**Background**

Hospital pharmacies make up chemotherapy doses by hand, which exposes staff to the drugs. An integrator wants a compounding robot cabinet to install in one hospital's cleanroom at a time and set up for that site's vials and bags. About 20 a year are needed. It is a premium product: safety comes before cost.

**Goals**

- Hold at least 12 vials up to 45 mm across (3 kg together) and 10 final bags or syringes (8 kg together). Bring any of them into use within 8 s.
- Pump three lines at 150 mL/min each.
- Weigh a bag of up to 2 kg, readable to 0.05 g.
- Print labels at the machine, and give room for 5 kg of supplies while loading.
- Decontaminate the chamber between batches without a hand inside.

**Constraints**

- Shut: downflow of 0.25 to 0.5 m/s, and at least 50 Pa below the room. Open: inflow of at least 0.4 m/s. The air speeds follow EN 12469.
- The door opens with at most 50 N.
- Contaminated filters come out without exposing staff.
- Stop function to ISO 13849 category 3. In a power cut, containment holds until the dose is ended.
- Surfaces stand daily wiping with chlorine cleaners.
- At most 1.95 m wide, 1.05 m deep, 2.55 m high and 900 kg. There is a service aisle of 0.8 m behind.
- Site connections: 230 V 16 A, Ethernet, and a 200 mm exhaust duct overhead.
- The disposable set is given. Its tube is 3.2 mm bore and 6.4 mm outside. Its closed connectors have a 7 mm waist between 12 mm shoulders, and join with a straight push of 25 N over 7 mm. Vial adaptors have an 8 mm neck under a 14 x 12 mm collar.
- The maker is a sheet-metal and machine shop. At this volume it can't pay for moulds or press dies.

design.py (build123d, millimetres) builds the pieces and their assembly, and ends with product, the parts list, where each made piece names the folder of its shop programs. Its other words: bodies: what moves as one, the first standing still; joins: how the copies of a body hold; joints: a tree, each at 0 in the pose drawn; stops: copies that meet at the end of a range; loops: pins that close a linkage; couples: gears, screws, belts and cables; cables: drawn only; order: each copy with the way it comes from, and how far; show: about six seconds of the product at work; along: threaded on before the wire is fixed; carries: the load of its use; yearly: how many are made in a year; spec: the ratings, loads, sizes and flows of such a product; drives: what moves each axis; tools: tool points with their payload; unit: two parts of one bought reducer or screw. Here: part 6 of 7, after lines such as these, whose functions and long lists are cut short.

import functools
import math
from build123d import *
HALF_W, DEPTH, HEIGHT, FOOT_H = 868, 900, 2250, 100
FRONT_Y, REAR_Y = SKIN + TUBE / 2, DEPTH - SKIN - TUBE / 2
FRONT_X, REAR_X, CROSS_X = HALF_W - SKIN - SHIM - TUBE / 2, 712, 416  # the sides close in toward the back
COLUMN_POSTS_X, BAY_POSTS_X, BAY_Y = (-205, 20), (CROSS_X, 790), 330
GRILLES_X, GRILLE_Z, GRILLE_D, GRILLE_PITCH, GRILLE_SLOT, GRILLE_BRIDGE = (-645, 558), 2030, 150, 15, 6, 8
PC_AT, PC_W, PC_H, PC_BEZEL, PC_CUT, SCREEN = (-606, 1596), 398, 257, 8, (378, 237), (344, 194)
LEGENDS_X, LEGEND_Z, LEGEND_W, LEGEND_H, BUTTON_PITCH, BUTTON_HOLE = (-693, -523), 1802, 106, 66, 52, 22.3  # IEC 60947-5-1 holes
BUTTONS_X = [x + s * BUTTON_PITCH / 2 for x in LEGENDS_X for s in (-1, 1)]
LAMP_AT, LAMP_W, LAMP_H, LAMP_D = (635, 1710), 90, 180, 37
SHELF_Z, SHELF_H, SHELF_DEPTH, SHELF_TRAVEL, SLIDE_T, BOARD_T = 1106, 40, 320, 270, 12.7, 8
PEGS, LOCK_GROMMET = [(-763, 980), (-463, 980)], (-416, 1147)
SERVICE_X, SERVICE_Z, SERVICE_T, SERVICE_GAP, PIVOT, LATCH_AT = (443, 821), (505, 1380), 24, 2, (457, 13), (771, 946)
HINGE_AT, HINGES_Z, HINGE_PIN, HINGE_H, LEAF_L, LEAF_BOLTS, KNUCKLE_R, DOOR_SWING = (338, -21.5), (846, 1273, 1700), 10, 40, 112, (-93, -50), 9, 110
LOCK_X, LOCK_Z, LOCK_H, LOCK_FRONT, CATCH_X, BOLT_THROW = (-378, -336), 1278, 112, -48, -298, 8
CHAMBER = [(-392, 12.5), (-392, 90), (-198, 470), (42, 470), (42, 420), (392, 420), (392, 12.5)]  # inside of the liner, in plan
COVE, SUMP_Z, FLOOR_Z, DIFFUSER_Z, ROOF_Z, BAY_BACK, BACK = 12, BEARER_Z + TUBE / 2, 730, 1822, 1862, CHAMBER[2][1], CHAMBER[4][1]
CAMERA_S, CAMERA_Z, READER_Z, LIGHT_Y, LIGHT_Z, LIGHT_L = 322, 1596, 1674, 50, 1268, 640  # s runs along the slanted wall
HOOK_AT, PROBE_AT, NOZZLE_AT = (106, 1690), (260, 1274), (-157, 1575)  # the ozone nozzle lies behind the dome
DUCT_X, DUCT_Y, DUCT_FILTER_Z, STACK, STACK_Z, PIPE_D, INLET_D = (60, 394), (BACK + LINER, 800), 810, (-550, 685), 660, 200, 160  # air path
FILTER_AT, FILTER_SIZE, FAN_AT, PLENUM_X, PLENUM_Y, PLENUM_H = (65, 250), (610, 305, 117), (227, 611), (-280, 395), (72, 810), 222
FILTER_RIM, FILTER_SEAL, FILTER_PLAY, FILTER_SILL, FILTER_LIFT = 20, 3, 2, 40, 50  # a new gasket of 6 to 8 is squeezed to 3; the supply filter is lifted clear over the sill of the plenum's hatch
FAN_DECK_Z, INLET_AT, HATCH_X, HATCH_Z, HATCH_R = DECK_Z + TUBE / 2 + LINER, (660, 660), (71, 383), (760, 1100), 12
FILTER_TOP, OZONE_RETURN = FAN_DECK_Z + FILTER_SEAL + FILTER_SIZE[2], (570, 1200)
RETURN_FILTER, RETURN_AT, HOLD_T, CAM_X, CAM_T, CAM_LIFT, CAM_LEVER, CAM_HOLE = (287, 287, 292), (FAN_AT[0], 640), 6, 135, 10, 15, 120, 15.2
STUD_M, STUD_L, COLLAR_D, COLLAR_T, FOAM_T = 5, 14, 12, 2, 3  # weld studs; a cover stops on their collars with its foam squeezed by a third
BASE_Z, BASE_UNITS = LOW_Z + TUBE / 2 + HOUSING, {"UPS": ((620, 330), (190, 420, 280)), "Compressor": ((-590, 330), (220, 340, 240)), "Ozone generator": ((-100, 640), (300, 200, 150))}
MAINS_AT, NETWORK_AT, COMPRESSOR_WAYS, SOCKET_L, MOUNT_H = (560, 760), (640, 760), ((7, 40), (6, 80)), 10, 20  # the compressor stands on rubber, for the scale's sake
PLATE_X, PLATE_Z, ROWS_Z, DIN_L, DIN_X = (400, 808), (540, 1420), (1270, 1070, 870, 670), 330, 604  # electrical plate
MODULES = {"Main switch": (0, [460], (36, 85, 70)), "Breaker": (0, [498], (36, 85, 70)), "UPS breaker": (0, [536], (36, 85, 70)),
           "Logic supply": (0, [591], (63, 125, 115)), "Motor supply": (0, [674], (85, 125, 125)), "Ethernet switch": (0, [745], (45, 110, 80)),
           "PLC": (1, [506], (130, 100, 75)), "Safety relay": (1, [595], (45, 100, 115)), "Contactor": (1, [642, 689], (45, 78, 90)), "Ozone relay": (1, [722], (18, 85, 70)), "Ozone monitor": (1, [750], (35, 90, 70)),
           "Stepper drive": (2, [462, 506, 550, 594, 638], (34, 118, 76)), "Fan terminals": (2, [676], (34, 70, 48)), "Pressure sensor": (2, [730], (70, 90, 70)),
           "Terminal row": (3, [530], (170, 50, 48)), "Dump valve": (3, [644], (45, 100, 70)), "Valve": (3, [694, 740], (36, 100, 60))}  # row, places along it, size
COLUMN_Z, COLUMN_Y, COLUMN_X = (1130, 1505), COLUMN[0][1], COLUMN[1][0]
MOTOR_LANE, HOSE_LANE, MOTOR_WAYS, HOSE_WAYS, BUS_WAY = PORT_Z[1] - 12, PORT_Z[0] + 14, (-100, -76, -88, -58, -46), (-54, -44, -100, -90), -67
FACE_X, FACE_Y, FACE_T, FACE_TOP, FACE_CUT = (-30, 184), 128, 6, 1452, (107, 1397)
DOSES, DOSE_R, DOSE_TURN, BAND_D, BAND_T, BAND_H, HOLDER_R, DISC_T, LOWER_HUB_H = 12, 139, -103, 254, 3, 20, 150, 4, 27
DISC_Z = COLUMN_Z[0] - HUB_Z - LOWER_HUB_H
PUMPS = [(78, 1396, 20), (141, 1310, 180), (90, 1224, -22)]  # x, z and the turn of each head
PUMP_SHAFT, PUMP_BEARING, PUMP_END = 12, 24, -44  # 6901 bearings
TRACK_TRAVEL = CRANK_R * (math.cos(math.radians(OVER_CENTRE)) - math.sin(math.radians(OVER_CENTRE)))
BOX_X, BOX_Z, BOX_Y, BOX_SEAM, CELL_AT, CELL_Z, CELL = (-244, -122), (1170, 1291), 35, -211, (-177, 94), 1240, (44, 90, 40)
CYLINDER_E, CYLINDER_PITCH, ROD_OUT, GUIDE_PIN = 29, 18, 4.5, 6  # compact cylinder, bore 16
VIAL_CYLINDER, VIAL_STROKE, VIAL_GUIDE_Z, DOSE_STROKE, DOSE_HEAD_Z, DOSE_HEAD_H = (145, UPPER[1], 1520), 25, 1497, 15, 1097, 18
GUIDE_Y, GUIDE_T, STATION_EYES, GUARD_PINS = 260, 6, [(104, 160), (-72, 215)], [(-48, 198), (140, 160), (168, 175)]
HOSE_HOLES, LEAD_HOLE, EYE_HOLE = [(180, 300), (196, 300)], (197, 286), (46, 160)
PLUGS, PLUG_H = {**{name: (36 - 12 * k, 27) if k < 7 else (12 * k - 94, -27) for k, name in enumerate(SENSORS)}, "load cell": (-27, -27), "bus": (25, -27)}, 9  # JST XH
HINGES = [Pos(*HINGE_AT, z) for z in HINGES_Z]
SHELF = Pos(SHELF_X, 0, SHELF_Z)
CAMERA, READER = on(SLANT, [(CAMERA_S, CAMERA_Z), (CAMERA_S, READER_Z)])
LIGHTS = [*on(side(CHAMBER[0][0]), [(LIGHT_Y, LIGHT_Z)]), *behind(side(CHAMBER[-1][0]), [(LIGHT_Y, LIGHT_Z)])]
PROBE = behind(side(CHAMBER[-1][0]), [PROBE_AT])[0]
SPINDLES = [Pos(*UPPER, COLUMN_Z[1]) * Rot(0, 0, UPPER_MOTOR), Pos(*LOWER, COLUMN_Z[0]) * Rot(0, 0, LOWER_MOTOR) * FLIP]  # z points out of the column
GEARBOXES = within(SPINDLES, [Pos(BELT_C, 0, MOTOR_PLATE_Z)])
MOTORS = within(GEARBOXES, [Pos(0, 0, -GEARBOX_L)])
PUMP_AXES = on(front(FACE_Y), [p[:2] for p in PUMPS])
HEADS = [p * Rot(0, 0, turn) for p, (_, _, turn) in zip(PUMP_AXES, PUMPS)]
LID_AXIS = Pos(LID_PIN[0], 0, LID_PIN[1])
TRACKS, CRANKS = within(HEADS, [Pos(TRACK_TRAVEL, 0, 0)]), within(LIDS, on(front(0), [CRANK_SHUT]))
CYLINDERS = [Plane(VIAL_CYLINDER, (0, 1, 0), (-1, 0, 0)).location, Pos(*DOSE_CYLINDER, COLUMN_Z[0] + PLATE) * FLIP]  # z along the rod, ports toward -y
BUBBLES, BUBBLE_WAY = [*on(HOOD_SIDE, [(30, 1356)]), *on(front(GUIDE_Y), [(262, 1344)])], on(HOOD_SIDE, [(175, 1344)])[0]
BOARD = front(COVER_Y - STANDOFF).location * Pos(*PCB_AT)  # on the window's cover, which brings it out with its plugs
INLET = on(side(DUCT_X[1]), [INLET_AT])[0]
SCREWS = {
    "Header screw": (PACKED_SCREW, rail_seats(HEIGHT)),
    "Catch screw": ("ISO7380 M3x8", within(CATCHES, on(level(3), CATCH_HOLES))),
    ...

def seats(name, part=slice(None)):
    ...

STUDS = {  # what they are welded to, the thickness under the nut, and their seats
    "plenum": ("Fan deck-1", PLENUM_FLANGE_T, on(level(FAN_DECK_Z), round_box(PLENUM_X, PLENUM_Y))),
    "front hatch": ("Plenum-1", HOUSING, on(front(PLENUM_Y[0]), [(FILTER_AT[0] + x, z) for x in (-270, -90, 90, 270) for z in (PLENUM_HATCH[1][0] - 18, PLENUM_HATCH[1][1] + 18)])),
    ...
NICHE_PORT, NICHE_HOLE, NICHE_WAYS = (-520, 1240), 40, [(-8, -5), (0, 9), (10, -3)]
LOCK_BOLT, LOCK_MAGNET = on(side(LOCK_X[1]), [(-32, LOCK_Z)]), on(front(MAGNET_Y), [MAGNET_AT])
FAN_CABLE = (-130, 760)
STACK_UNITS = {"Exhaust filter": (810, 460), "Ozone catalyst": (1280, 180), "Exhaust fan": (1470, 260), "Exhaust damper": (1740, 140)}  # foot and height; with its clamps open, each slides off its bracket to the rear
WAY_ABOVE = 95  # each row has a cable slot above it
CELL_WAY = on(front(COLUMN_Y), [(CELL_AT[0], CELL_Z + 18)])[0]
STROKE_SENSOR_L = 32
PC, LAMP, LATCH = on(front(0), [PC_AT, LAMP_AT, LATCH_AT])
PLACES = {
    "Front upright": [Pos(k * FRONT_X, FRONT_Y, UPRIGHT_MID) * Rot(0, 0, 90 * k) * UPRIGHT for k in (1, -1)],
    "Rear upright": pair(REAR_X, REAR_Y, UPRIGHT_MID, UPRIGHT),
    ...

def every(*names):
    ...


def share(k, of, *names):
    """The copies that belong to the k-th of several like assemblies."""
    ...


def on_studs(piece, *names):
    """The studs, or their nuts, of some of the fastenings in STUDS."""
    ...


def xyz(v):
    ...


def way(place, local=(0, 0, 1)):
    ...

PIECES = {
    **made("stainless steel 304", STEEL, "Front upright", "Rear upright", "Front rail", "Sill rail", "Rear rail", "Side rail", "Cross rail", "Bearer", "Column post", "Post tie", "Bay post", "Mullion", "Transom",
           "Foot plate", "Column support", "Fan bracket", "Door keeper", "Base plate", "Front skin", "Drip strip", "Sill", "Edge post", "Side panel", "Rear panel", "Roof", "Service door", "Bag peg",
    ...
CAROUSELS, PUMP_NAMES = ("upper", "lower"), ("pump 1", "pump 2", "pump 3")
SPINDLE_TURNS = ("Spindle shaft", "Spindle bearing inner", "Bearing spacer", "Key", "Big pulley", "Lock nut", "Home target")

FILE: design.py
BODIES = {
    "cabinet": [],
    "upper carousel": share(0, 2, *SPINDLE_TURNS) + every("Carrier", "Carrier pin", "Carrier screw", "Vial ring", "Ring screw", "Dome", "Dome knob"),
    "lower carousel": share(1, 2, *SPINDLE_TURNS) + every("Lower hub", "Hub pin", "Lower disc", "Disc screw", "Band", "Port clip") + every("Thumb screw")[:DOSES],
    **{f"{name} pinion": share(k, 2, "Gearbox carrier", "Small pulley", "Pulley set screw") for k, name in enumerate(CAROUSELS)},
    **{f"{name} rotor": share(k, 2, "Gearbox sun", "Carousel rotor") for k, name in enumerate(CAROUSELS)},
    **{name: share(k, 3, "Pump shaft", "Pump bearing inner", "Pump rotor", "Pump set screw", "Rotor cheek", "Rotor spacer", "Roller pin", "Roller", "Rotor washer", "Rotor screw") for k, name in enumerate(PUMP_NAMES)},
    **{f"lid {k + 1}": share(k, 3, "Pump lid", "Lid crank") for k in range(3)},
    **{f"track {k + 1}": share(k, 3, "Pump track") for k in range(3)},
    "vial coupler": every("Vial rod", "Vial head", "Vial head screw", "Guide pin") + [f"Thumb screw-{DOSES + 2}"],
    "dose coupler": every("Dose rod", "Dose stem", "Dose head", "Dose head screw", "Dose sensor", "Dose pin") + ["Sensor nut-3", f"Thumb screw-{DOSES + 1}"],
    "door": every("Pane", "Hinge leaf", "Hinge bush", "Pane pad", "Pane clamp", "Pane spacer", "Pane bush", "Pane screw", "Lock actuator", "Lock armature"),
    "lock bolt": every("Lock bolt"),
    "service door": every("Service door", "Latch cup", "Latch nut") + on_studs("Weld stud", "door earth") + on_studs("Stud nut", "door earth") + ["Earth lug-3"],
    "service latch": every("Latch grip", "Latch tongue", "Tongue screw"),
    "shelf": every("Shelf", "Shelf top", "Slide inner", "Shelf screw", "Shelf top screw"),
}


def joint(name, kind, place, axis=(0, 0, 1), on_="cabinet", **more):
    return {"name": name, "type": kind, "on": on_, "moves": name, "at": xyz(place.position), "axis": way(place, axis), **more}


SERVICE_SWING = round(2 * math.degrees(math.atan2(PIVOT[0] - SERVICE_X[0] + SERVICE_GAP, PIVOT[1])) - 0.1, 1)  # its face meets the skin's edge
JOINTS = [
    *(joint(f"{name} carousel", "hinge", SPINDLES[k], range=[-180, 180]) for k, name in enumerate(CAROUSELS)),
    *(joint(f"{name} {part}", "hinge", GEARBOXES[k]) for k, name in enumerate(CAROUSELS) for part in ("pinion", "rotor")),
    *(joint(name, "hinge", PUMP_AXES[k]) for k, name in enumerate(PUMP_NAMES)),
    *(joint(f"lid {k + 1}", "hinge", HEADS[k] * LID_AXIS, (0, 1, 0), range=[-90, 0], holds_by=[f"Lid pin-{2 * k + 1}", f"Pump lid-{k + 1}"]) for k in range(3)),
    *(joint(f"track {k + 1}", "slide", TRACKS[k], (1, 0, 0), range=[round(-TRACK_TRAVEL - 0.25, 1), 0]) for k in range(3)),
    joint("vial coupler", "slide", CYLINDERS[0], range=[0, VIAL_STROKE]),
    joint("dose coupler", "slide", CYLINDERS[1], range=[0, DOSE_STROKE]),
    joint("lock bolt", "slide", LOCK_BOLT[0], range=[-BOLT_THROW, 0]),
    joint("door", "hinge", HINGES[1], range=[0, DOOR_SWING], after={"lock bolt": -BOLT_THROW}, holds_by="hand"),
    joint("service door", "hinge", Pos(*PIVOT, LATCH_AT[1]), (0, 0, -1), range=[0, SERVICE_SWING], after={"service latch": 90}, holds_by="hand"),
    joint("service latch", "hinge", LATCH, (0, 0, -1), "service door", range=[0, 90], holds_by=["Latch cup-1", "Latch grip-1"]),
    joint("shelf", "slide", SHELF, (0, -1, 0), range=[0, SHELF_TRAVEL], holds_by="hand"),
]


def joined(how, one, *others):
    return [[one, other, how] for other in others]


def each(how, first, second):
    """Joins every copy of the first piece to the copy of the second in the same assembly."""
    a, b = every(first), every(second)
    return [[copy, b[k * len(b) // len(a)], how] for k, copy in enumerate(a)]


FRONT_RAILS = ["Front rail-1", "Sill rail-1", "Deck rail-1", "Front rail-2"]
JOINS = [  # studs are welded by capacitor discharge, all else by TIG; seams of the chamber and the duct are airtight, those in the chamber ground flush
    *(j for k in range(2) for j in joined("weld", f"Front upright-{k + 1}", *FRONT_RAILS, *share(k, 2, "Side rail"), f"Foot plate-{k + 1}")),
    *(j for k in range(2) for j in joined("weld", f"Rear upright-{k + 1}", *every("Rear rail"), *share(k, 2, "Side rail"), f"Foot plate-{k + 3}")),
    *(j for k in range(4) for rail in (FRONT_RAILS[k], f"Rear rail-{k + 1}") for j in joined("weld", rail, *share(k, 4, "Cross rail"))),
    *(j for rail in share(1, 4, "Cross rail") for j in joined("weld", rail, *every("Bearer"))),
    *(j for post in every("Column post")[:2] for j in joined("weld", post, "Bearer-3", "Post tie-1", "Column support-1")),
    *joined("weld", "Post tie-1", "Cross rail-6"), *joined("weld", "Bay post-1", "Cross rail-3", "Cross rail-5"), *joined("weld", "Bay post-2", "Side rail-2", "Side rail-3"),
    *joined("weld", "Mullion-1", "Sill rail-1", "Transom-1"), *joined("weld", "Front upright-1", "Transom-1", "Door keeper-1"), *joined("weld", "Deck rail-1", *every("Fan bracket")),
    *joined("weld", "Fan deck-1", "Cross rail-5", "Cross rail-6", "Deck rail-1", "Post tie-1", "Duct front-1", "Duct back-1"), *joined("weld", "Pipe saddle-1", "Cross rail-4", "Exhaust branch-1"),
    *([stud, sheet, "weld"] for name, (sheet, _, _) in STUDS.items() for stud in on_studs("Weld stud", name)),
    *(j for k, panel in enumerate(every("Front skin", "Side panel", "Rear panel")) for j in joined("glue", panel, *share(k, 5, "Rib"))),
    ["Window gasket-1", "Column support-1", "glue"], ["Hatch gasket-1", "Bag flange-1", "glue"], ["Plenum gasket-1", "Fan deck-1", "glue"], ["Plenum hatch gasket-1", "Plenum-1", "glue"],
    *joined("weld", "Liner-1", *every("Front plate", "Sump", "Chamber roof", "Floor skirt", "Bag hook", "Column support", "Duct front"), "Ozone nozzle-1", "Pressure tap-1", *every("Ledge")[3:], *share(1, 2, "Diffuser lug")),
    *(j for well in every("Filter well") for j in joined("weld", well, "Chamber roof-1", "Fan deck-1")), *joined("weld", *every("Filter well")), ["Supply filter-1", "Fan deck-1", "rests"],
    *joined("weld", "Fan deck-1", *every("Clamp post", "Clamp foot")), *each("weld", "Clamp pad", "Filter clamp"), ["Plenum-1", "Plenum flange-1", "weld"], ["Filter hatch-1", "Hatch flange-1", "weld"],
    *joined("weld", "Bag flange-1", "Duct back-1", *every("Bag collar")), *joined("weld", *every("Bag collar")), *each("weld", "Bag bead", "Bag collar"),
    ["Ozone nozzle-2", "Duct back-1", "weld"], ["Pressure tap-2", "Duct front-1", "weld"], ["Pressure tap-3", "Fan deck-1", "weld"], *joined("weld", "Duct back-1", "Duct floor-1", "Filter shelf-1"),
    *joined("weld", "Front plate-1", *every("Door rail", "Hinge stile", "Lock stile", "Sump", "Chamber roof"), *share(0, 2, "Ledge", "Diffuser lug")), *joined("weld", "Sump-1", "Bearer-1", "Bearer-2"),
    *joined("rests", "Floor-1", *every("Ledge")), *joined("rests", "Floor grid-1", "Floor-1"), *each("weld", "Floor port", "Floor"), *each("weld", "Floor rib", "Floor"), *each("weld", "Grid pin", "Floor grid"),
    *joined("glue", "Gasket-1", "Front plate-1"), *joined("glue", "Frame seal-1", "Front skin-1", *every("Door rail", "Hinge stile", "Lock stile")), *each("magnet", "Header magnet", "Header"), *joined("glue", "Panel PC-1", "Panel glass-1", "Panel display-1"),
    *joined("weld", "Duct front-1", *every("Duct back", "Duct floor", "Filter shelf")), *joined("weld", "Duct floor-1", "Bearer-4"), *joined("weld", "Exhaust branch-1", "Duct back-1", "Exhaust riser-1"),
    *(j for rail in every("Filter rail") for j in joined("weld", rail, "Duct front-1", "Duct back-1")), *(j for cam in every("Filter cam") for j in joined("rests", cam, *every("Filter rail")[:2])),
    *joined("rests", "Return filter-1", *every("Filter cam")), *each("weld", "Spigot flange", "Exhaust spigot"),
    *joined("weld", "Column post-3", "Bearer-3", "Cross rail-6", *every("Stack bracket")), *([unit, bracket, "rests"] for unit, bracket in zip(every(*STACK_UNITS), every("Stack bracket"))),
    *([band, pipe_, "clamp"] for k, band in enumerate(every("Duct clamp")) for pipe_ in every("Exhaust riser", *STACK_UNITS, "Exhaust spigot")[k:k + 2]), *joined("clamp", "Inlet clamp-1", "Inlet damper-1", "Inlet filter-1"),
    ["Cable entry-1", "Column support-1", "press"],  # a soft push fit
    # the housing is bedded in silicone sealant on the decks and round the scale's window, so that the column is shut off from the chamber
    *joined("glue", "Mantle-1", *every("Deck seal")), *joined("glue", "Wall seal-1", "Liner-1", "Back plate-1"), *joined("glue", "Post seal-1", "Hood top-1", "Coupler beam-1"), ["Face gasket-1", "Pump frame-1", "glue"], *each("press", "Column pin", "Column support"),
    *each("press", "Carrier pin", "Carrier"), *each("press", "Hub pin", "Lower hub"), *each("press", "Lid crank", "Pump lid"), ["Stroke sensor-1", "Vial cylinder-1", "clamp"], ["Stroke sensor-2", "Dose cylinder-1", "clamp"],
    *joined("weld", "Front skin-1", *every("Niche cheek", "Niche trim", "Drip strip")), *(j for cheek in every("Niche cheek") for j in joined("weld", cheek, "Niche floor-1", "Niche roof-1", "Shelf box-1")),
    *joined("rests", "Printer-1", "Niche floor-1"), *joined("rests", "Scanner-1", "Niche floor-1"),
    *each("press", "Hinge pin", "Hinge block"), *each("press", "Hinge bush", "Hinge leaf"),
    *([copy, f"DIN rail-{row + 1}", "snap"] for name, (row, _, _) in MODULES.items() for copy in every(name)),
    *(j for deck in ("Top deck-1", "Bottom deck-1") for j in joined("weld", deck, "Back plate-1", "Inner plate-1")), ["Top deck-1", "Coupler beam-1", "weld"], *each("press", "Guard pin", "Bottom deck"),
    *joined("weld", "Mantle-1", *every("Mantle side", "Hood top", "Draught shield", "Box top", "Box bottom"), "Cap lug-2"), *joined("weld", "Hood side-1", *every("Mantle side", "Hood top", "Pump frame", "Tube guide")), *joined("weld", "Hood top-1", "Pump frame-1", "Tube post-1", "Tube eye-1"),
    *joined("weld", "Box top-1", "Box bottom-1", "Box strip-1"), *joined("weld", "Box cap-1", "Cap lug-1"), *joined("weld", "Bag tray-1", "Tray foot-1"), *joined("clamp", "Luer park-1", "Tube guide-1"),
    *each("press", "Spindle bearing outer", "Spindle housing"), *each("press", "Spindle bearing inner", "Spindle shaft"), *each("press", "Spindle seal", "Spindle housing"),
    *each("press", "Gearbox sun", "Carousel rotor"),  # the gearbox's own clamping hub grips the motor shaft
    *each("weld", "Dome", "Vial ring"), *each("weld", "Dome knob", "Dome"), *each("weld", "Band", "Lower disc"), *each("weld", "Port clip", "Lower disc"),
    *each("press", "Pump bearing outer", "Pump housing"), *each("press", "Pump bearing inner", "Pump shaft"), *each("press", "Pump seal", "Pump housing"), *each("press", "Lid pin", "Pump body"),
    *([pin, cheek, "press"] for k in range(3) for pin in share(k, 3, "Roller pin") for cheek in share(k, 3, "Rotor cheek")),
    *each("press", "Guide pin", "Vial head"), *each("press", "Dose pin", "Dose head"), *each("weld", "Guide sleeve", "Bottom deck"), *each("press", "Guide bush", "Guide sleeve"),
]

# ------------------------------------------------------------------------ order of assembly
UP, DOWN, FORE, AFT, LEFT, RIGHT = [0, 0, 1], [0, 0, -1], [0, -1, 0], [0, 1, 0], [-1, 0, 0], [1, 0, 0]


def listed(names):
    return [copy for name in ([names] if isinstance(names, str) else names) for copy in ([name] if name[0] == "@" or name[-1].isdigit() else every(name))]


def put(names, source=None, travel=100):
    """One step, with the way that the pieces come from."""
    return [{"put": listed(names), **({"from": source, "travel": travel} if source else {})}]


def fit(names, travel=None, sign=1):
    """Steps that bring each copy in along its own axis, as a screw goes in."""
    steps = {}
    for copy in listed(names):
        name, _, k = copy.rpartition("-")
        reach = travel or int(SCREWS[name][0].split("x")[1]) + 2
        steps.setdefault((*way(PLACES[name][int(k) - 1], (0, 0, sign)), reach), []).append(copy)
    return [{"put": group, "from": list(key[:3]), "travel": key[3]} for key, group in steps.items()]


def nuts(*names):
    return fit(on_studs("Stud nut", *names), STUD_L)


def led(names, *moves):
    """One step along several straight moves, from its place outward."""
    return [{"put": listed(names), "path": list(moves)}]


def formed(names, how):
    """One step for what is made or closed where it stays."""
    return [{"put": listed(names), "in_place": how}]


def aside(name, *steps):
    return [{"group": name, "steps": [s for some in steps for s in some]}]


def spindle_steps(k):
    """A carousel's spindle and its geared motor, each built on the bench."""
    def own(*names):
        return share(k, 2, *names)
    out, back = way(SPINDLES[k]), way(SPINDLES[k], (0, 0, -1))
    rings = list(zip(own("Spindle bearing inner"), own("Spindle bearing outer")))
    return [
        *aside(f"{CAROUSELS[k]} spindle", put(own("Spindle housing")), put(rings[0], out, 30), put(own("Spindle seal"), out, 12), put(own("Spindle shaft"), out, 150), put(own("Bearing spacer"), back, 105), put(rings[1], back, 60),
               put(own("Key"), way(SPINDLES[k], (1, 0, 0)), 6)),
        *aside(f"{CAROUSELS[k]} motor", put(own("Gearbox", "Gearbox sun", "Gearbox carrier")), put(own("Carousel motor", "Carousel rotor"), back, 25), fit(every("Motor screw")[4 * k:4 * k + 4]),
               put(own("Motor plate"), out, 40), fit(own("Gearbox screw")), put(own("Small pulley"), out, 30), fit(own("Pulley set screw")), fit(own("Home sensor"), 16, -1), fit(f"Sensor nut-{k + 1}", 25, -1)),
    ]


def drive_steps(k):
    def own(*names):
        return share(k, 2, *names)
    out, back = way(SPINDLES[k]), way(SPINDLES[k], (0, 0, -1))
    return [*put(f"@{CAROUSELS[k]} spindle", out, 125), *fit(own("Spindle screw")), *put(own("Drive plate"), back, 40), *fit(own("Drive plate screw"), 50),
            *put(own("Big pulley"), back, 45), *put(own("Lock nut"), back, 10), *fit(own("Home target")), *fit(own("Pillar"), 8), *put(f"@{CAROUSELS[k]} motor", back, 36),
            {"put": own("Belt"), "in_place": "wound"},  # the endless belt is slipped over both pulleys as the motor comes in, and tensioned in the slots
            *fit(own("Motor plate screw"), 150)]


def pump_steps(k):
    def own(*names):
        return share(k, 3, *names)
    rings, cheeks = list(zip(own("Pump bearing inner"), own("Pump bearing outer"))), own("Rotor cheek")
    return [
        *aside(f"pump drive {k + 1}", put(own("Pump housing")), put(rings[0], AFT, 40), put(rings[1], AFT, 35), put(own("Pump shaft"), AFT, 75), put(own("Pump seal"), FORE, 35),
               put(own("Pump motor", "Pump rotor"), AFT, 25), fit(every("Motor screw")[8 + 4 * k:12 + 4 * k]), fit(own("Pump set screw"), 26)),
        *aside(f"pump rotor {k + 1}", put(cheeks[:1]), put(own("Roller pin"), FORE, 6), put(own("Roller"), FORE, 20), put(own("Rotor spacer"), FORE, 20), put(cheeks[1:], FORE, 6)),
        *aside(f"pump lid {k + 1}", put(own("Pump lid")), fit(own("Lid crank"), 66)),
        *aside(f"pump head {k + 1}", put(own("Pump body")), put(own("Pump track"), FORE, 25), fit(own("Track screw"), 28), put(f"@pump lid {k + 1}", FORE, 25), fit(own("Lid pin"), 14)),
    ]


ORDER = [
    *put("Front upright"), *put(FRONT_RAILS, FORE, 50), *put(share(0, 2, "Side rail"), AFT, 20), *put(share(1, 2, "Side rail"), AFT, 20), *put("Cross rail", AFT, 20), *put("Rear upright", AFT, 50), *put("Rear rail", AFT, 50),
    *put("Foot plate", DOWN, 20), *put("Bearer", UP, 50), *put("Column post", AFT, 50), *put("Post tie", UP, 50), *put("Column support", FORE, 20), *put("Bay post", FORE, 50), *put("Stack bracket", AFT, 50), *put("Mullion", FORE, 50),
    *put("Transom", FORE, 50), *put("Door keeper", FORE, 30), *put("Fan bracket", AFT, 20),
    *aside("duct", put("Duct floor"), put("Duct front", UP, 20), put(["Filter shelf", "Filter rail"], LEFT, 30), put("Duct back", AFT, 400), fit("Ozone nozzle-2", 20)), *put("@duct", UP, 1750), *put("Pipe saddle", UP, 20),
    *(step for k, out in enumerate((RIGHT, LEFT)) for step in aside(f"collar {k + 1}", put(share(k, 2, "Bag collar")), put(share(k, 2, "Bag bead"), out, 170))),
    *put("Bag flange", AFT, 20), *put("@collar 1", AFT, 20), *put("@collar 2", AFT, 20),
    *aside("elbow", put("Exhaust branch"), put("Exhaust riser", UP, 200)), *put("@elbow", LEFT, 20),
    *aside("floor", put("Floor"), fit("Floor port", 10), put("Floor rib", DOWN, 20)), *aside("grid", put("Floor grid"), fit("Grid pin", 12)),
    *aside("door frame", put("Front plate"), put(share(0, 2, "Ledge", "Diffuser lug"), AFT, 20), put("Door rail", FORE, 30), put(["Hinge stile", "Lock stile"], FORE, 30)),
    *aside("chamber", put("Liner"), put("Sump", DOWN, 20), put(share(1, 2, "Ledge", "Diffuser lug"), FORE, 30), put("Floor skirt", UP, 30), fit("Ozone nozzle-1", 20), fit("Bag hook", 20),
           put("Chamber roof", UP, 20), led("@floor", [0, 0, 10], [0, -480, 0]), put("@door frame", FORE, 30)),
    *put("@chamber", FORE, 500), *put("Filter well-1", UP, 75), *put("Filter well-2", UP, 75), *aside("deck", put("Fan deck"), put(["Clamp post", "Clamp foot"], UP, 20), fit("Pressure tap-3", 5)), *put("@deck", UP, 30),
    *fit(every("Pressure tap")[:2], 5), *fit("Column pin", 45, -1),
    *(step for name in STUDS if name not in ("front hatch", "door earth") for step in fit(on_studs("Weld stud", name), 120)), *fit(every("Air fitting")[4:6], 6), *fit("Air fitting-7", 80), *fit("Ozone fitting", 10),
    *led("Diffuser", [0, 0, -70], [-80, 0, 0], [0, -490, 0]), *led("Diffuser leaf", [0, 0, -70], [70, 0, 0], [0, -490, 0]),
    *(step for k in (1, -1) for step in led([copy for copy, seat in zip(every("Diffuser screw"), seats("Diffuser screw")) if k * seat.position.X > 0], [0, 0, -120], [-60 * k, 0, 0], [0, -490, 0])),
    *(step for k in (1, 2, 3, 4) for step in aside(f"foot {k}", put(f"Levelling foot-{k}"), put(f"Foot nut-{k}", UP, 60)) + put(f"@foot {k}", DOWN, 55)),
    *led("Wall cover", [0, -60, 0], [-120, 0, 0], [0, -420, 0]), *led("Wall cover screw", [0, -60, 0], [-120, 0, 0], [0, -420, 0]),
    *put("Hinge shim", FORE, 10), *put("Hinge block", FORE, 10), *(step for name in ("Hinge washer", "Hinge screw") for step in led(name, [0, 45, 0], [-100, 0, 0], [0, -150, 0])),
    *led("@grid", [0, 0, 200], [-70, 0, 0], [0, -350, 0]),
    *fit(["Camera", "Camera lens"], 65), *fit("Camera screw", 80), *fit(["Code reader", "Reader window"], 50), *fit("Reader screw", 80),
    *led("Light strip-1", [100, 0, 0], [0, -100, 0]), *led("Light strip-2", [-100, 0, 0], [0, -100, 0]), *fit("Light screw"), *led("Air probe", [-120, 0, 0], [0, -300, 0]), *fit("Probe nut", 22, -1),
    *spindle_steps(0), *spindle_steps(1), *pump_steps(0), *pump_steps(1), *pump_steps(2),
    *aside("pump module", put("Faceplate"), *(put(f"@pump drive {k}", AFT, 40) for k in (1, 2, 3)), fit("Pump housing screw"), *(put(f"@pump head {k}", FORE, 35) + put(f"@pump rotor {k}", FORE, 25) for k in (1, 2, 3)),
           fit("Rotor washer", 5), fit("Rotor screw"), fit("Pump cap", 10), fit("Head screw")),
    *aside("housing", put("Mantle"), put("Mantle side", RIGHT, 20), put("Hood side", RIGHT, 20), put("Pump frame", AFT, 20), put("Hood top", UP, 330), put(["Draught shield", "Cap lug-2"], FORE, 20), fit(["Tube post", "Tube eye"], 5), put("Box bottom", FORE, 20), put("Box top", FORE, 20), put("Box strip", FORE, 20),
           put("Tube guide", RIGHT, 20), fit("Bubble sensor", 20), fit(["Bubble screw", "Guide screw"]), fit(["Hood grommet", "Lead grommet"], 8), put("Face gasket", FORE, 10)),
    *aside("cell", put("Scale bracket"), put("Load cell", UP, 20), fit("Cell screw")),
    *aside("cap", put("Box cap"), put("Cap lug-1", AFT, 20)), *aside("tray", put("Bag tray"), put("Tray foot", DOWN, 20)),
    *aside("vial ring", put("Vial ring"), put("Dome", UP, 20), put("Dome knob", UP, 25)), *aside("dose ring", put("Lower disc"), put("Band", UP, 20), put("Port clip", UP, 20), fit(every("Thumb screw")[:DOSES], 8)),
    *aside("dose head", put("Dose head"), put("Dose pin", UP, 20), fit(f"Thumb screw-{DOSES + 1}", 10), fit("Dose sensor", 35), fit("Sensor nut-3", 20, -1)),
    *aside("dose cylinder", put(["Dose cylinder", "Dose rod"]), fit(every("Air fitting")[2:4], 6), put("Stroke sensor-2", LEFT, 5)),
    *aside("carrier", put("Carrier"), put("Carrier pin-1", DOWN, 8), put(every("Carrier pin")[1:], UP, 8)), *aside("hub", put("Lower hub"), fit("Hub pin", 8, -1)),
    *aside("vial head", put("Vial head"), put("Guide pin", RIGHT, 15), fit(f"Thumb screw-{DOSES + 2}", 10)),
    *aside("vial coupler", put(["Vial cylinder", "Vial rod"]), fit(every("Air fitting")[:2], 6), put("Stroke sensor-1", AFT, 5), put("@vial head", LEFT, 50), fit("Vial head screw", 40), put("Coupler stand", RIGHT, 70), fit("Vial cylinder screw")),
    *aside("column", put("Bottom deck"), put(["Back plate", "Inner plate"], UP, 20), put("Top deck", UP, 20), put("Coupler beam", RIGHT, 50), put("Guide sleeve", UP, 12), put("Guide bush-1", DOWN, 12), put("Guide bush-2", UP, 12), fit("Guard pin", 12), fit(["Deck grommet", "Cell grommet"], 15),
           drive_steps(0), drive_steps(1), fit("Station sensor", 25), fit("Station nut-1", 15, -1), fit("Station nut-2", 15, -1),
           put("@dose cylinder", UP, 10), fit("Dose cylinder screw"), put("Dose stem", DOWN, 10), put("@dose head", DOWN, 140), fit("Dose head screw"),
           put("@housing", UP, 380), formed("Deck seal", "poured"), fit("Mantle screw"), formed("Post seal", "poured"), put("@pump module", FORE, 150), fit("Face screw"), put("@cell", FORE, 150), fit("Bracket screw"), put("@cap", FORE, 50), fit("Cap screw"),
           put("Scale post", UP, 24), led("Scale screw", [0, 0, 35], [0, -110, 0]), put("@tray", UP, 10), fit("Tray bolt"), put("Neck", UP, 45), put("Seal cover", DOWN, 15), fit("Nose screw"),
           put("@carrier", UP, 10), fit("Carrier screw"), put("@vial ring", UP, 10), fit("Ring screw"), put("@hub", DOWN, 10), put("@dose ring", DOWN, 25), fit("Disc screw"),
           put("@vial coupler", UP, 130), fit("Stand washer", 25), fit("Stand screw"), put("Luer park", UP, 10)),  # the coupler is set to the finished carousel
    *put("@column", FORE, 520), *fit("Column bolt"), *formed("Wall seal", "poured"), *put("Cable entry", AFT, 60), *put("Window gasket", AFT, 20),
    *aside("board", put("Window cover"), fit("Board pillar", 8), fit("Column board", 10), fit("Board screw")), *put("@board", AFT, 30), *nuts("window"), *fit("Fan grommet", 10),
    *led("Return filter", [0, 0, -CAM_LIFT], [0, 420, 0]), *put("Filter cam", AFT, 420), *put("Hatch gasket", AFT, 50),
    *aside("hatch", put("Filter hatch"), put("Hatch flange", FORE, 10)), *put("@hatch", AFT, 50), *nuts("hatch"), *fit("Inlet damper", 20), *nuts("inlet"),
    *put("Inlet clamp", RIGHT, 30), *put("Inlet filter", RIGHT, 30), *put("Supply fan", UP, 20), *nuts("fan"),
    *aside("plenum", put("Plenum"), put("Plenum flange", DOWN, 10), fit(on_studs("Weld stud", "front hatch"), 10), put("Plenum hatch gasket", FORE, 20)),
    *put("Plenum gasket", UP, 20), *led("@plenum", [0, 0, 225], [-40, 0, 0], [0, 0, 120]), *(step for nut in on_studs("Stud nut", "plenum") for step in fit(nut, STUD_L)),
    *led("Supply filter", [0, 0, FILTER_LIFT], [0, -420, 0]),  # through the hatch, as in service
    *(step for k in (1, 2) for step in aside(f"clamp {k}", put(f"Filter clamp-{k}"), put(f"Clamp pad-{k}", DOWN, 10)) + put(f"@clamp {k}", FORE, 440)),
    *led("Supply jack", [0, 0, FILTER_SILL], [0, -100, 0]), *put("Plenum hatch", FORE, 20), *nuts("front hatch"),
    *aside("spigot", put("Exhaust spigot"), put("Spigot flange", UP, 50)),
    *put(list(STACK_UNITS), AFT, 400), *fit("Air fitting-8", 6), *formed(every("Duct clamp")[:4], "opened"), *put("Duct clamp-5", UP, 30), *put("@spigot", UP, 420), *put("Bay fan", AFT, 20), *fit("Bay fan screw"),
    *put("Base plate", UP, 20), *fit("Base screw"), *aside("compressor", put("Compressor"), fit("Rubber mount", 10)), *put(["UPS", "Ozone generator", "@compressor"], UP, 15), *fit(["Unit screw", "Mount screw"]),
    *fit(["Mains gland", "Network gland"], 15), *fit("Gland nut", 12, -1),
    *aside("electrics", put("Electrical plate"), put("DIN rail", FORE, 20), fit("Rail screw"), fit("Rail nut", 10), put(list(MODULES), FORE, 20)), *put("@electrics", FORE, 30), *fit("Plate screw"),
    *fit(every("Earth lug")[:2], STUD_L), *nuts("frame earth", "strap earth"),
    *put("Sill", FORE, 40), *put("Plinth", FORE, 40), *put(share(0, 2, "Shim") + share(2, 3, "Packer"), AFT, 30), *fit("Plinth screw"),
    *aside("shelf", put("Shelf"), put("Shelf top", UP, 10), fit("Shelf top screw"), put(["Slide outer-1", "Slide inner-1"], LEFT, 10), put(["Slide outer-2", "Slide inner-2"], RIGHT, 10), fit("Shelf screw")),
    *aside("front", put("Front skin"), put("Niche cheek", AFT, 20), put(share(0, 5, "Rib"), AFT, 20), put("Niche floor", AFT, 340), put("Shelf box", AFT, 340), put("Niche roof", UP, 20), fit("Niche grommet", 10), put(["Drip strip", "Niche trim"], FORE, 10), put("@shelf", FORE, 330), fit("Cheek screw"),
           fit(["Panel PC", "Panel glass", "Panel display"], 75), fit("Panel screw"), fit("Legend plate", 10), fit(["Stop collar", "Stop head"], 20), fit(["White button", "Key switch", "Badge reader"], 20), fit("Contact block", 15, -1),
           fit(["Signal lamp", "Lamp lens", "Amber lens"], 10), fit("Lamp screw"), fit("Bag peg", 10), fit("Peg screw"), fit("Grommet", 10)),
    *put("@front", FORE, 350), *put(share(1, 3, "Packer"), AFT, 30),
    *(step for k, (rise, out) in enumerate(((-20, -450), (-20, 450), (20, -450))) for step in led(share(k, 3, "Skin screw"), [0, 0, rise], [0, 60, 0], [out, 0, 0])), *formed("Frame seal", "poured"),
    *fit("Header magnet", 10), *fit("Catch screw"),
    *put(["Printer", "Scanner"], FORE, 290),
    *aside("service door", put("Service door"), fit(on_studs("Weld stud", "door earth"), 10), fit("Earth lug-3", STUD_L), nuts("door earth"), fit(["Latch cup", "Latch grip"], 35), fit("Latch nut", 35, -1)),
    *put("Pivot washer", UP, 5), *put("@service door", FORE, 40), *led("Door pivot-1", [0, 0, 20], [20, 100, 0]), *led("Door pivot-2", [0, 0, -20], [20, 100, 0]), *put("Latch tongue", AFT, 30), *fit("Tongue screw", 30),
    *put("Gasket", FORE, 30),
    *aside("door", put("Pane"), fit("Pane bush", 12), put(share(0, 2, "Pane pad"), FORE, 10), put(share(1, 2, "Pane pad"), AFT, 10), put("Hinge leaf", FORE, 10), put(["Lock actuator", "Lock armature"], FORE, 10), fit("Hinge bush", 12),
           fit("Pane spacer", 14), put("Pane clamp", AFT, 10), fit("Pane screw")),
    *put("@door", FORE, 40), *fit("Hinge pin", 45), *put(["Guard lock", "Lock bolt", "Lock magnet"], LEFT, 30), *fit("Lock screw"),
    *put("Edge post", FORE, 50), *put(share(1, 2, "Shim"), AFT, 30), *fit("Post screw"),

    *(step for k, (panel, out, back) in enumerate(zip(every("Side panel", "Rear panel"), (RIGHT, LEFT, AFT, AFT), (LEFT, RIGHT, FORE, FORE)), 1)
      for step in aside(f"panel {k}", put(panel), put(share(k, 5, "Rib"), back, 20)) + put(f"@panel {k}", out, 40)),
    *fit("Side screw"), *fit("Rear screw"), *put("Roof", UP, 50), *fit("Roof screw"),
    *fit(share(0, 3, "Packer"), 10), *put("Header", FORE, 40), *fit("Header screw"),  # last on and first off, from outside
]

# ------------------------------------------------------------------------ cables and hoses
def cable(d, finish, *points, start="cabinet"):
    """A lead along straight runs, each corner rounded to 3.3 diameters; up to its first corner it moves with the body `start`."""
    points = [Vector(p) for p in points]
    runs = [(b - a).normalized() for a, b in zip(points, points[1:])]
    through = [(points[0], runs[0])]
    for corner, a, b in zip(points[1:], runs, runs[1:]):
        back = 3.3 * d * math.tan(math.radians(a.get_angle(b)) / 2)
        through += [(corner - a * back, a), (corner + b * back, b)]
    through.append((points[-1], runs[-1]))
    return {"d": d, "finish": finish, "through": [[start if k < 3 else "cabinet", xyz(p), xyz(run)] for k, (p, run) in enumerate(through)]}


def at(place, z=0):
    return (place * Pos(0, 0, z)).position


def clamp(name, dx, k=0, lane=0):
    """From behind the electrical plate, through the slot above a module, down into its terminal."""
    row, xs, (_, h, d) = MODULES[name]
    x, y, z = xs[k] + dx, BAY_Y - d + 24, ROWS_Z[row]
    return [(x, BAY_Y + 110 + 15 * row + lane, z + WAY_ABOVE), (x, y, z + WAY_ABOVE), (x, y, z + h / 2)]


def into(end, y, z):
    """Along the cabinet to above or below a terminal's slot, and in."""
    x, behind_plate, _ = end[0]
    return [(x, y, z), *[(x, behind_plate, z)] * (y != behind_plate), *end]


def jumper(d, finish, k, first, second):
    """Between two modules, behind the plate."""
    (xa, _, za), (xb, _, zb), y = first[0], second[0], BAY_Y + 36 + 4 * k
    z = max(za, zb) - 50 - 20 * (k % 5)
    across = [(xa, y, z), (xb, y, z)] * (abs(xa - xb) > 7 * d)
    return cable(d, finish, *first[:0:-1], (xa, y, za), *across, (xb, y, zb), *second[1:])


TRUNK_Y, TRUNK_Z, TRUNK_PITCH, LEFT_X, LEFT_Y = 830, 1430, 10, -345, 455  # the loom crosses behind the return duct


def trunk(lane, end, *points):
    """From a device up or down to its lane in the loom, back past the exhaust stack, and across to the electrical bay."""
    z, (x, y, _) = TRUNK_Z + TRUNK_PITCH * lane, points[-1]
    jog = [(x, LEFT_Y, z), (LEFT_X, LEFT_Y, z)] if x < LEFT_X - 30 else []
    inward = [(REAR_X - 70, TRUNK_Y, z), *into(end, end[0][1], z)] if end[0][0] > REAR_X else into(end, TRUNK_Y, z)  # clear of the slanting side
    return [*points, (x, y, z), *jog[y == LEFT_Y:], (LEFT_X if jog else x, TRUNK_Y, z), *inward]


def port(x, z):
    """Out of the column through its back."""
    return [(x, BAY_BACK + 80, z)]


def plug_of(name):
    return tuple(xyz(at(BOARD * Pos(*PLUGS[name]), PLUG_H)))


LEAD_X, LEAD_Y = -66, 408  # the sensors' leads pass between the carousel motors, one above the other
LEAD_Z = dict(zip(("load cell", "station 2", "dose", "home 2", "station 1", "home 1", "dose stroke", "bubble 2", "bubble 1", "vial stroke"), range(1318, 1368, 5)))


def sensor(name, *points, d=3, start="cabinet"):
    """A sensor's lead: from its last point to its own height, across, back between the motors, and into its plug on the column's board."""
    (x, y, z), plug, lane = points[-1], plug_of(name), LEAD_Z[name]
    rear = LEAD_Y + (lane - LEAD_Z["load cell"]) / 2
    return cable(d, LEAD_BLACK, *points, *[(x, y, lane)] * (z != lane), *[(LEAD_X, y, lane)] * (abs(x - LEAD_X) > 7 * d), (LEAD_X, rear, lane), (plug[0], rear, plug[2]), plug, start=start)


def stub(place, z, *more):
    """A lead's end on a piece's axis, and points further along it."""
    return [tuple(xyz(at(place, s))) for s in (z, *more)]


LEAD_BLACK, LEAD_GREY, LEAD_BLUE, LEAD_GREEN, LEAD_ORANGE, HOSE = "black rubber", "grey plastic", "blue plastic", "green plastic", "orange plastic", "#c9ced6 plastic"
LEAD_EARTH, LUGS = "#b5c830 plastic", [stub(lug * Pos(0, 0, 2.8) * Rot(0, 90, 0), 21.8, 60) for lug in PLACES["Earth lug"]]
TERMINALS = [clamp("Terminal row", -80 + 8 * k) for k in range(21)]
PLC = [clamp("PLC", -60 + 8 * k) for k in range(15)]
RELAY = dict(zip(("stop", "coil 1", "lock", "coil 2", "reset", "loop out", "valve", "loop in", "PLC", "24 V"), (clamp("Safety relay", dx) for dx in (-20, -16, -12, -7, -3, 2, 6, 10, 14, 19))))
FANS = [clamp("Fan terminals", -12 + 8 * k) for k in range(4)]
SWITCH = [clamp("Ethernet switch", -18 + 9 * k) for k in range(5)]
UPLINK = (*SWITCH[2][1][:2], ROWS_Z[0] - MODULES["Ethernet switch"][2][1] / 2)  # the site's network comes in from below
DRIVES = [clamp("Stepper drive", 0, k) for k in range(5)]
UPPER_END, LOWER_END = (at(motor, -66) for motor in MOTORS)
PUMP_BACK, PC_BACK, CONTROL_BACK, PRINTER_BACK = FACE_Y - PUMP_END + 96, 70, 49.5, 274
FITTINGS = [stub(place, 16, 30 if k in (2, 3) else 50) for k, place in enumerate(PLACES["Air fitting"])]
UNIT_TOP = {name: tuple(at(PLACES[name][0], size[2] - SOCKET_L * (name == "Compressor"))) for name, (_, size) in BASE_UNITS.items()}
OZONE_ENDS = [tuple(xyz(at(place, 20))) for place in PLACES["Ozone fitting"]]
STROKE_ENDS = [stub(place * Pos(CYLINDER_E / 2 - 1.5, 0, 0), -STROKE_SENSOR_L)[0] for place in PLACES["Stroke sensor"]]
GAUGE = [clamp("Pressure sensor", -26 + 13 * k) for k in range(5)]
PRINTER_WAY, USB_WAY, SCANNER_WAY = ((NICHE_PORT[0] + x, NICHE_PORT[1] + z) for x, z in NICHE_WAYS)
LOCK_PLUG = (LOCK_X[0] + 9, -20, LOCK_Z - LOCK_H / 2 - 30)


def from_unit(name, dx, dy, z, end):
    """From the top of a unit on the base plate, under the chamber, up behind the electrical plate."""
    x, y, top = UNIT_TOP[name]
    return [(x + dx, y + dy, top), (x + dx, y + dy, z), *into(end, y + dy, z)]


def from_above(end, *points):
    """From a device in the right bay over the electrical plate."""
    (x, _, z), y = points[-1], end[0][1]
    return [*points, (x, y, z), *into(end, y, z)]


def to_pc(*points):
    """A USB lead into the back of the panel PC."""
    x, y, _ = points[-1]
    z = PC_AT[1] - 96
    return [*points, (x, y, z), (x, PC_BACK, z)]


# Rails
#   230 V 16 A: mains cord 3 x 2.5 mm2 > gland > main switch > breaker > terminal row (fuses, relays, earth) and UPS. The main switch's auxiliary contact turns the UPS's output off with it.
#   230 V 10 A, backed: UPS > UPS breaker > fan terminals > exhaust fan and supply fan (500 W each at most), and > logic supply: 1240 W of the UPS's 1800.
#   24 V 10 A: logic supply > terminal row > PLC, switch, safety relay, PC, printer, lights, bay fans, dampers, column board (about 8.5 A in all).
#   On a power cut or a trip the UPS's status contact tells the PLC, which ends the batch and keeps the door locked; suction, downflow and dampers run on.
#   48 V 10 A: terminal row > contactor 1 > contactor 2 > motor supply > five drives (3 A a phase; two run at a time, 6 A). Contactor 2 > ozone relay > generator.
#   Earth: mains cord > terminal row > stud on the welded frame > strap to the service door. Panels are screwed metal to metal; the powder coat is masked under the screws.
#   Air 4 bar: compressor > dump valve > two 5/2 valves > 4 mm hoses > coupler cylinders. They push at 2.5 bar (50 N; 40 reach the dose connector past seal and guide, and it needs 25) and pull at 4 (60 N).
#   Ozone: clean side of the duct > PTFE hose > generator > PTFE hose > nozzle.
# Drives
#   Drives 1 and 2 turn the carousels, 3 to 5 the pumps: each by one shielded cable with 4 x 0.75 mm2 for the phases and three pairs for the encoder. No axis has a brake.
#   The PLC commands the drives over a daisy-chained bus, and switches the valves, the lamp, the ozone relay and the compressor's relay.
#   Each fan and damper has its supply and its 0 to 10 V from the PLC in one cable: the fans by way of the fan terminals, the dampers by way of the terminal row.
# Inputs
#   Home, station, dose, bubble and stroke sensors > column board > RS-485 and 24 V in one cable > PLC; the weigh cell is on the same bus.
#   A pump runs only when its coupler reads seated, and a carousel only when it reads home.
#   Air probe, ozone monitor, pressure sensor (chamber, plenum, clean duct, exhaust: their differences are the filters' drops), key switch, UPS status > PLC.
#   Stop, door, bolt and contactor states > safety relay > PLC, in one cable that also brings the PLC's request to unlock.
#   Camera, code reader, PC, PLC > Ethernet switch (24 V on the spare pairs) > the site's network. Printer, scanner, badge reader > PC by USB.
# Stop
#   Stop button and guard lock (two channels each) > safety relay > both contactor coils and the dump valve: they cut the motor supply, the ozone generator and the couplers' air.
#   Feedback loop: safety relay > mirror contact of contactor 1 > that of contactor 2 > safety relay, in series with the dump valve's contact (ISO 13849 category 3).
#   Power returns only when that loop is whole and the white button, wired to the relay, is pressed and let go. Fans and PC run on.
#   The relay drives the lock's solenoid, when the loop shows power off and the PLC asks: once the ozone has cleared and the chamber's suction has been eased.
CABLES = [
    cable(10, LEAD_BLACK, (MAINS_AT[0], DEPTH, 6), (*MAINS_AT, 6), (*MAINS_AT, 545), *into(clamp("Main switch", 0, lane=60), MAINS_AT[1], 545)),
    # the site's network: under the electrical plate and up in front of it
    cable(6, LEAD_GREEN, (NETWORK_AT[0], DEPTH, 6), (*NETWORK_AT, 6), (*NETWORK_AT, 505), (NETWORK_AT[0], 225, 505), (UPLINK[0], 225, 505), (UPLINK[0], 225, UPLINK[2] - 30), (*UPLINK[:2], UPLINK[2] - 30), UPLINK),
    *(cable(d, finish, *from_unit("UPS", dx, 50 + 20 * k, 480, end))
      for k, (d, finish, dx, end) in enumerate(((8, LEAD_BLACK, -60, clamp("Breaker", -12, lane=14)), (8, LEAD_BLACK, 60, clamp("UPS breaker", -8, lane=28)), (4, LEAD_GREY, 0, clamp("Main switch", 12, lane=44)),
                                                (4, LEAD_GREY, -30, clamp("PLC", 60, lane=29))))),
    *(jumper(d, finish, k % 26, a, b) for k, (d, finish, a, b) in enumerate([
        (7, LEAD_BLACK, clamp("Breaker", 12), TERMINALS[1]), (6, LEAD_BLACK, TERMINALS[0], clamp("Contactor", -15)), (6, LEAD_BLACK, clamp("Contactor", 5), clamp("Contactor", 5, 1)),
        (6, LEAD_BLACK, clamp("Contactor", -5, 1), clamp("Motor supply", -35)), (5, LEAD_BLUE, clamp("Logic supply", 20), TERMINALS[2]), (4, LEAD_BLUE, TERMINALS[3], PLC[0]),
        (4, LEAD_BLUE, TERMINALS[4], SWITCH[0]), (4, LEAD_BLUE, TERMINALS[5], RELAY["24 V"]), (5, LEAD_GREY, TERMINALS[6], PLC[1]), (5, LEAD_GREEN, PLC[2], SWITCH[1]),
        *((3, LEAD_BLUE, RELAY[f"coil {k + 1}"], clamp("Contactor", 16, k)) for k in range(2)), *((3, LEAD_BLUE, PLC[3 + k], clamp("Valve", 14, k)) for k in range(2)),
        *((4, LEAD_ORANGE, clamp("Motor supply", 8 * k), clamp("Stepper drive", -8, k)) for k in range(5)), (4, LEAD_GREEN, PLC[5], clamp("Stepper drive", -14)),
        *((4, LEAD_GREEN, clamp("Stepper drive", 9, k), clamp("Stepper drive", -14, k + 1)) for k in range(4)),
        (5, "yellow plastic", RELAY["valve"], clamp("Dump valve", 17)), (4, LEAD_GREY, PLC[13], GAUGE[4]),
        (7, LEAD_BLACK, clamp("Main switch", -12), clamp("Breaker", -2)), (6, LEAD_BLACK, clamp("UPS breaker", 8), clamp("Logic supply", 0)),
        (5, LEAD_BLACK, clamp("Contactor", -15, 1), clamp("Ozone relay", -6)), (3, LEAD_BLUE, PLC[11], clamp("Ozone relay", -1)), (4, LEAD_GREY, PLC[12], clamp("Ozone monitor", 0)),
        (5, LEAD_GREY, PLC[7], RELAY["PLC"]), (3, "yellow plastic", RELAY["loop out"], clamp("Contactor", 11)),
        (3, "yellow plastic", clamp("Contactor", 20), clamp("Contactor", 11, 1)), (3, "yellow plastic", clamp("Contactor", 20, 1), RELAY["loop in"]),
        (7, LEAD_BLACK, clamp("UPS breaker", 0), FANS[0]), (4, LEAD_GREY, PLC[14], FANS[3]),
        *((6, HOSE, clamp("Dump valve", -5 + 10 * k), clamp("Valve", 4, k)) for k in range(2))])),
    # earth
    cable(4, LEAD_EARTH, (DIN_X, BAY_Y - 24, ROWS_Z[3] - 25), (DIN_X, BAY_Y - 24, LUGS[0][0][2]), *LUGS[0][::-1]),
    cable(4, LEAD_EARTH, *LUGS[2], (LUGS[2][0][0], 65, 770), (CROSS_X, 65, 770), *LUGS[1][::-1], start="service door"),
    # motors and the board's bus
    cable(7, LEAD_ORANGE, *trunk(12, DRIVES[0], (UPPER_END.X, UPPER_END.Y + 23, MOTOR_LANE), (UPPER_END.X, 390, MOTOR_LANE), (MOTOR_WAYS[0], 430, MOTOR_LANE), *port(MOTOR_WAYS[0], MOTOR_LANE))),
    cable(7, LEAD_ORANGE, *trunk(13, DRIVES[1], (LOWER_END.X, LOWER_END.Y + 23, LOWER_END.Z), (LOWER_END.X, 390, LOWER_END.Z), *((MOTOR_WAYS[1], 390, z) for z in (LOWER_END.Z, MOTOR_LANE)), *port(MOTOR_WAYS[1], MOTOR_LANE))),
    *(cable(7, LEAD_ORANGE, *trunk(14 + k, DRIVES[2 + k], (x, PUMP_BACK, z), (x, 402, z), *[(lane, 402, z)] * (z > MOTOR_LANE), (lane, 402, MOTOR_LANE), *port(lane, MOTOR_LANE)))
      for k, ((x, z, _), lane) in enumerate(zip(PUMPS, MOTOR_WAYS[2:]))),
    cable(5, LEAD_GREY, *trunk(17, PLC[6], plug_of("bus"), (BUS_WAY, 442, plug_of("bus")[2]), (BUS_WAY, 442, HOSE_LANE), *port(BUS_WAY, HOSE_LANE))),
    # air
    *(cable(4, HOSE, *trunk(18 + k, clamp("Valve", -14 + 8 * k), *FITTINGS[k], (*HOSE_HOLES[k], FITTINGS[k][1][2]), (*HOSE_HOLES[k], z), (HOSE_HOLES[k][0], y, z), (lane, y, z), (lane, y, HOSE_LANE), (lane, BAY_BACK + 100, HOSE_LANE)))
      for k, (lane, y, z) in enumerate(zip(HOSE_WAYS, (372, 380), (1428, 1420)))),
    *(cable(4, HOSE, *trunk(20 + k, clamp("Valve", -14 + 8 * k, 1), start, turn, (lane, *turn[1:]), (lane, 420, turn[2]), (lane, 420, HOSE_LANE), (lane, BAY_BACK + 100, HOSE_LANE)))
      for k, ((start, turn), lane) in enumerate(zip(FITTINGS[2:4], HOSE_WAYS[2:]))),
    cable(6, HOSE, *from_unit("Compressor", 0, COMPRESSOR_WAYS[1][1], 445, clamp("Dump valve", -15))),
    cable(4, HOSE, *from_above(GAUGE[0], *FITTINGS[4])), cable(4, HOSE, *FITTINGS[5], *into(GAUGE[1], *FITTINGS[5][1][1:])),
    cable(4, HOSE, *trunk(27, GAUGE[2], *FITTINGS[6][:1])), cable(4, HOSE, *trunk(9, GAUGE[3], *FITTINGS[7])),
    *(cable(8, "white plastic", (x, y, UNIT_TOP["Ozone generator"][2]), (x, y, end[2]), end) for (x, y), end in zip(((NOZZLE_AT[0], 565), (-25, OZONE_RETURN[0])), OZONE_ENDS)),
    # sensors in the column
    sensor("station 2", *stub(PLACES["Station sensor"][1], -60)),
    sensor("bubble 1", *stub(BUBBLES[0], 0, -40), (45, 232, LEAD_Z["bubble 1"])),
    sensor("dose", *stub(PLACES["Dose sensor"][0], -35, -55), (EYE_HOLE[0], 100, DOSE_HEAD_Z + 53), (EYE_HOLE[0], 100, COLUMN_Z[0] - 13), (*EYE_HOLE, COLUMN_Z[0] - 13), (*EYE_HOLE, LEAD_Z["dose"]),
           (EYE_HOLE[0], 238, LEAD_Z["dose"]), start="dose coupler"),
    sensor("home 2", *stub(PLACES["Home sensor"][1], -35)),
    sensor("bubble 2", *stub(BUBBLES[1], 0), *stub(BUBBLE_WAY, 36, -30), (60, 275, LEAD_Z["bubble 2"]), (30, 258, LEAD_Z["bubble 2"])),
    sensor("station 1", *stub(PLACES["Station sensor"][0], -60, -80), (STATION_EYES[0][0], 268, DISC_Z + 112), (-50, 268, DISC_Z + 112)),
    sensor("home 1", *stub(PLACES["Home sensor"][0], -35)),
    sensor("vial stroke", STROKE_ENDS[0], (LEAD_HOLE[0], *STROKE_ENDS[0][1:]), (*LEAD_HOLE, VIAL_CYLINDER[2]), (*LEAD_HOLE, LEAD_Z["vial stroke"]), (150, 278, LEAD_Z["vial stroke"])),
    sensor("dose stroke", STROKE_ENDS[1], (*STROKE_ENDS[1][:2], LEAD_Z["dose stroke"]), (STROKE_ENDS[1][0], 226, LEAD_Z["dose stroke"])),
    sensor("load cell", *stub(CELL_WAY, COLUMN_Y + 20 - CELL_AT[1] - CELL[1], -110), d=4),
    # controls and what hangs on the left
    *(cable(5, finish, *trunk(22 + k, end, (BUTTONS_X[k], CONTROL_BACK, LEGEND_Z), (BUTTONS_X[k], 110, LEGEND_Z))) for k, (finish, end) in enumerate((("yellow plastic", RELAY["stop"]), (LEAD_GREY, RELAY["reset"]), (LEAD_GREY, PLC[8])))),
    cable(5, LEAD_BLACK, *trunk(0, RELAY["lock"], LOCK_PLUG, (*LOCK_PLUG[:2], 1104), (LOCK_GROMMET[0], -36, 1104), (LOCK_GROMMET[0], -36, LOCK_GROMMET[1]), (LOCK_GROMMET[0], 90, LOCK_GROMMET[1]))),
    *(cable(5, finish, *trunk(1 + k, end, (PC_AT[0] - 150 + 15 * k, PC_BACK, PC_AT[1] - 96), (PC_AT[0] - 150 + 15 * k, 100, PC_AT[1] - 96))) for k, (finish, end) in enumerate(((LEAD_BLUE, TERMINALS[7]), (LEAD_GREEN, SWITCH[2])))),
    cable(4, LEAD_BLACK, *to_pc((BUTTONS_X[3], CONTROL_BACK, LEGEND_Z), (BUTTONS_X[3], 110, LEGEND_Z))),
    cable(4, LEAD_BLACK, *trunk(3, TERMINALS[8], *((x, y, PRINTER_WAY[1]) for x, y in ((-630, PRINTER_BACK), (-630, 305), (PRINTER_WAY[0], 305), (PRINTER_WAY[0], 385))))),
    cable(4, LEAD_BLACK, *to_pc(*((x, y, USB_WAY[1]) for x, y in ((-610, PRINTER_BACK), (-610, 305), (USB_WAY[0], 305), (USB_WAY[0], 370))))),
    cable(4, LEAD_BLACK, *to_pc((-500, 270, 1168), (-500, 295, 1168), (-460, 295, 1168), (-460, 15, 1168), (-475, 15, 1310), (SCANNER_WAY[0], 130, 1310), *((SCANNER_WAY[0], y, SCANNER_WAY[1]) for y in (280, 355)))),
    cable(5, LEAD_GREEN, *trunk(4, SWITCH[3], *stub(CAMERA, -60, -95))),
    cable(5, LEAD_GREEN, *trunk(5, SWITCH[4], *stub(READER, -45, -130))),
    cable(4, LEAD_GREY, *trunk(6, TERMINALS[9], *stub(LIGHTS[0], 0, -25), (CHAMBER[0][0] - 25, 125, LIGHT_Z))),
    cable(3, LEAD_BLACK, *trunk(7, TERMINALS[10], (GRILLES_X[0], FRONT_Y + 50, GRILLE_Z), (GRILLES_X[0], 130, GRILLE_Z))),
    cable(7, LEAD_BLACK, *trunk(8, FANS[1], *stub(PLACES["Exhaust fan"][0] * Pos(180, 0, 130) * Rot(0, 90, 0), 0, STACK[1] - 180 - LEFT_Y))),
    cable(5, LEAD_GREY, *trunk(25, TERMINALS[12], *stub(PLACES["Exhaust damper"][0] * Pos(170, 0, 70) * Rot(0, 90, 0), 0, STACK[1] - 170 - LEFT_Y))),
    cable(5, LEAD_GREY, *stub(INLET * Pos(120, 35, 68) * Rot(-90, 0, 0), 0, 130), *into(TERMINALS[16], INLET_AT[0] + 120, INLET_AT[1] + 165)),
    cable(7, LEAD_BLACK, *trunk(26, FANS[2], (FAN_AT[0], FAN_AT[1] + 55, FAN_DECK_Z + 165), (FAN_AT[0], FAN_CABLE[1], FAN_DECK_Z + 165), (*FAN_CABLE, FAN_DECK_Z + 165))),
    cable(7, LEAD_BLACK, *from_unit("Compressor", 0, COMPRESSOR_WAYS[0][1], 445, TERMINALS[14])),
    cable(5, LEAD_BLACK, *from_unit("Ozone generator", 0, 0, 435, clamp("Ozone relay", 5))),
    # what hangs on the right
    cable(3, LEAD_BLACK, *from_above(TERMINALS[20], (GRILLES_X[1], FRONT_Y + 50, GRILLE_Z))),
    cable(5, LEAD_GREY, *from_above(PLC[9], (LAMP_AT[0], 0, LAMP_AT[1]))),
    *(cable(4, LEAD_GREY, *points, (*points[-1][:2], z), *into(end, points[-1][1], z)) for points, z, end in ((stub(PROBE, -22, -40), 1465, PLC[10]), (stub(LIGHTS[1], 0, -30), 1445, TERMINALS[15]))),
]

LIDS_SHUT = {f"lid {k}": -90 for k in (1, 2, 3)}
product = {
    "name": "Chemotherapy compounding robot",
    "yearly": 20,
    "pieces": PIECES,
    "bodies": BODIES,
    "joins": JOINS,
    "joints": JOINTS,
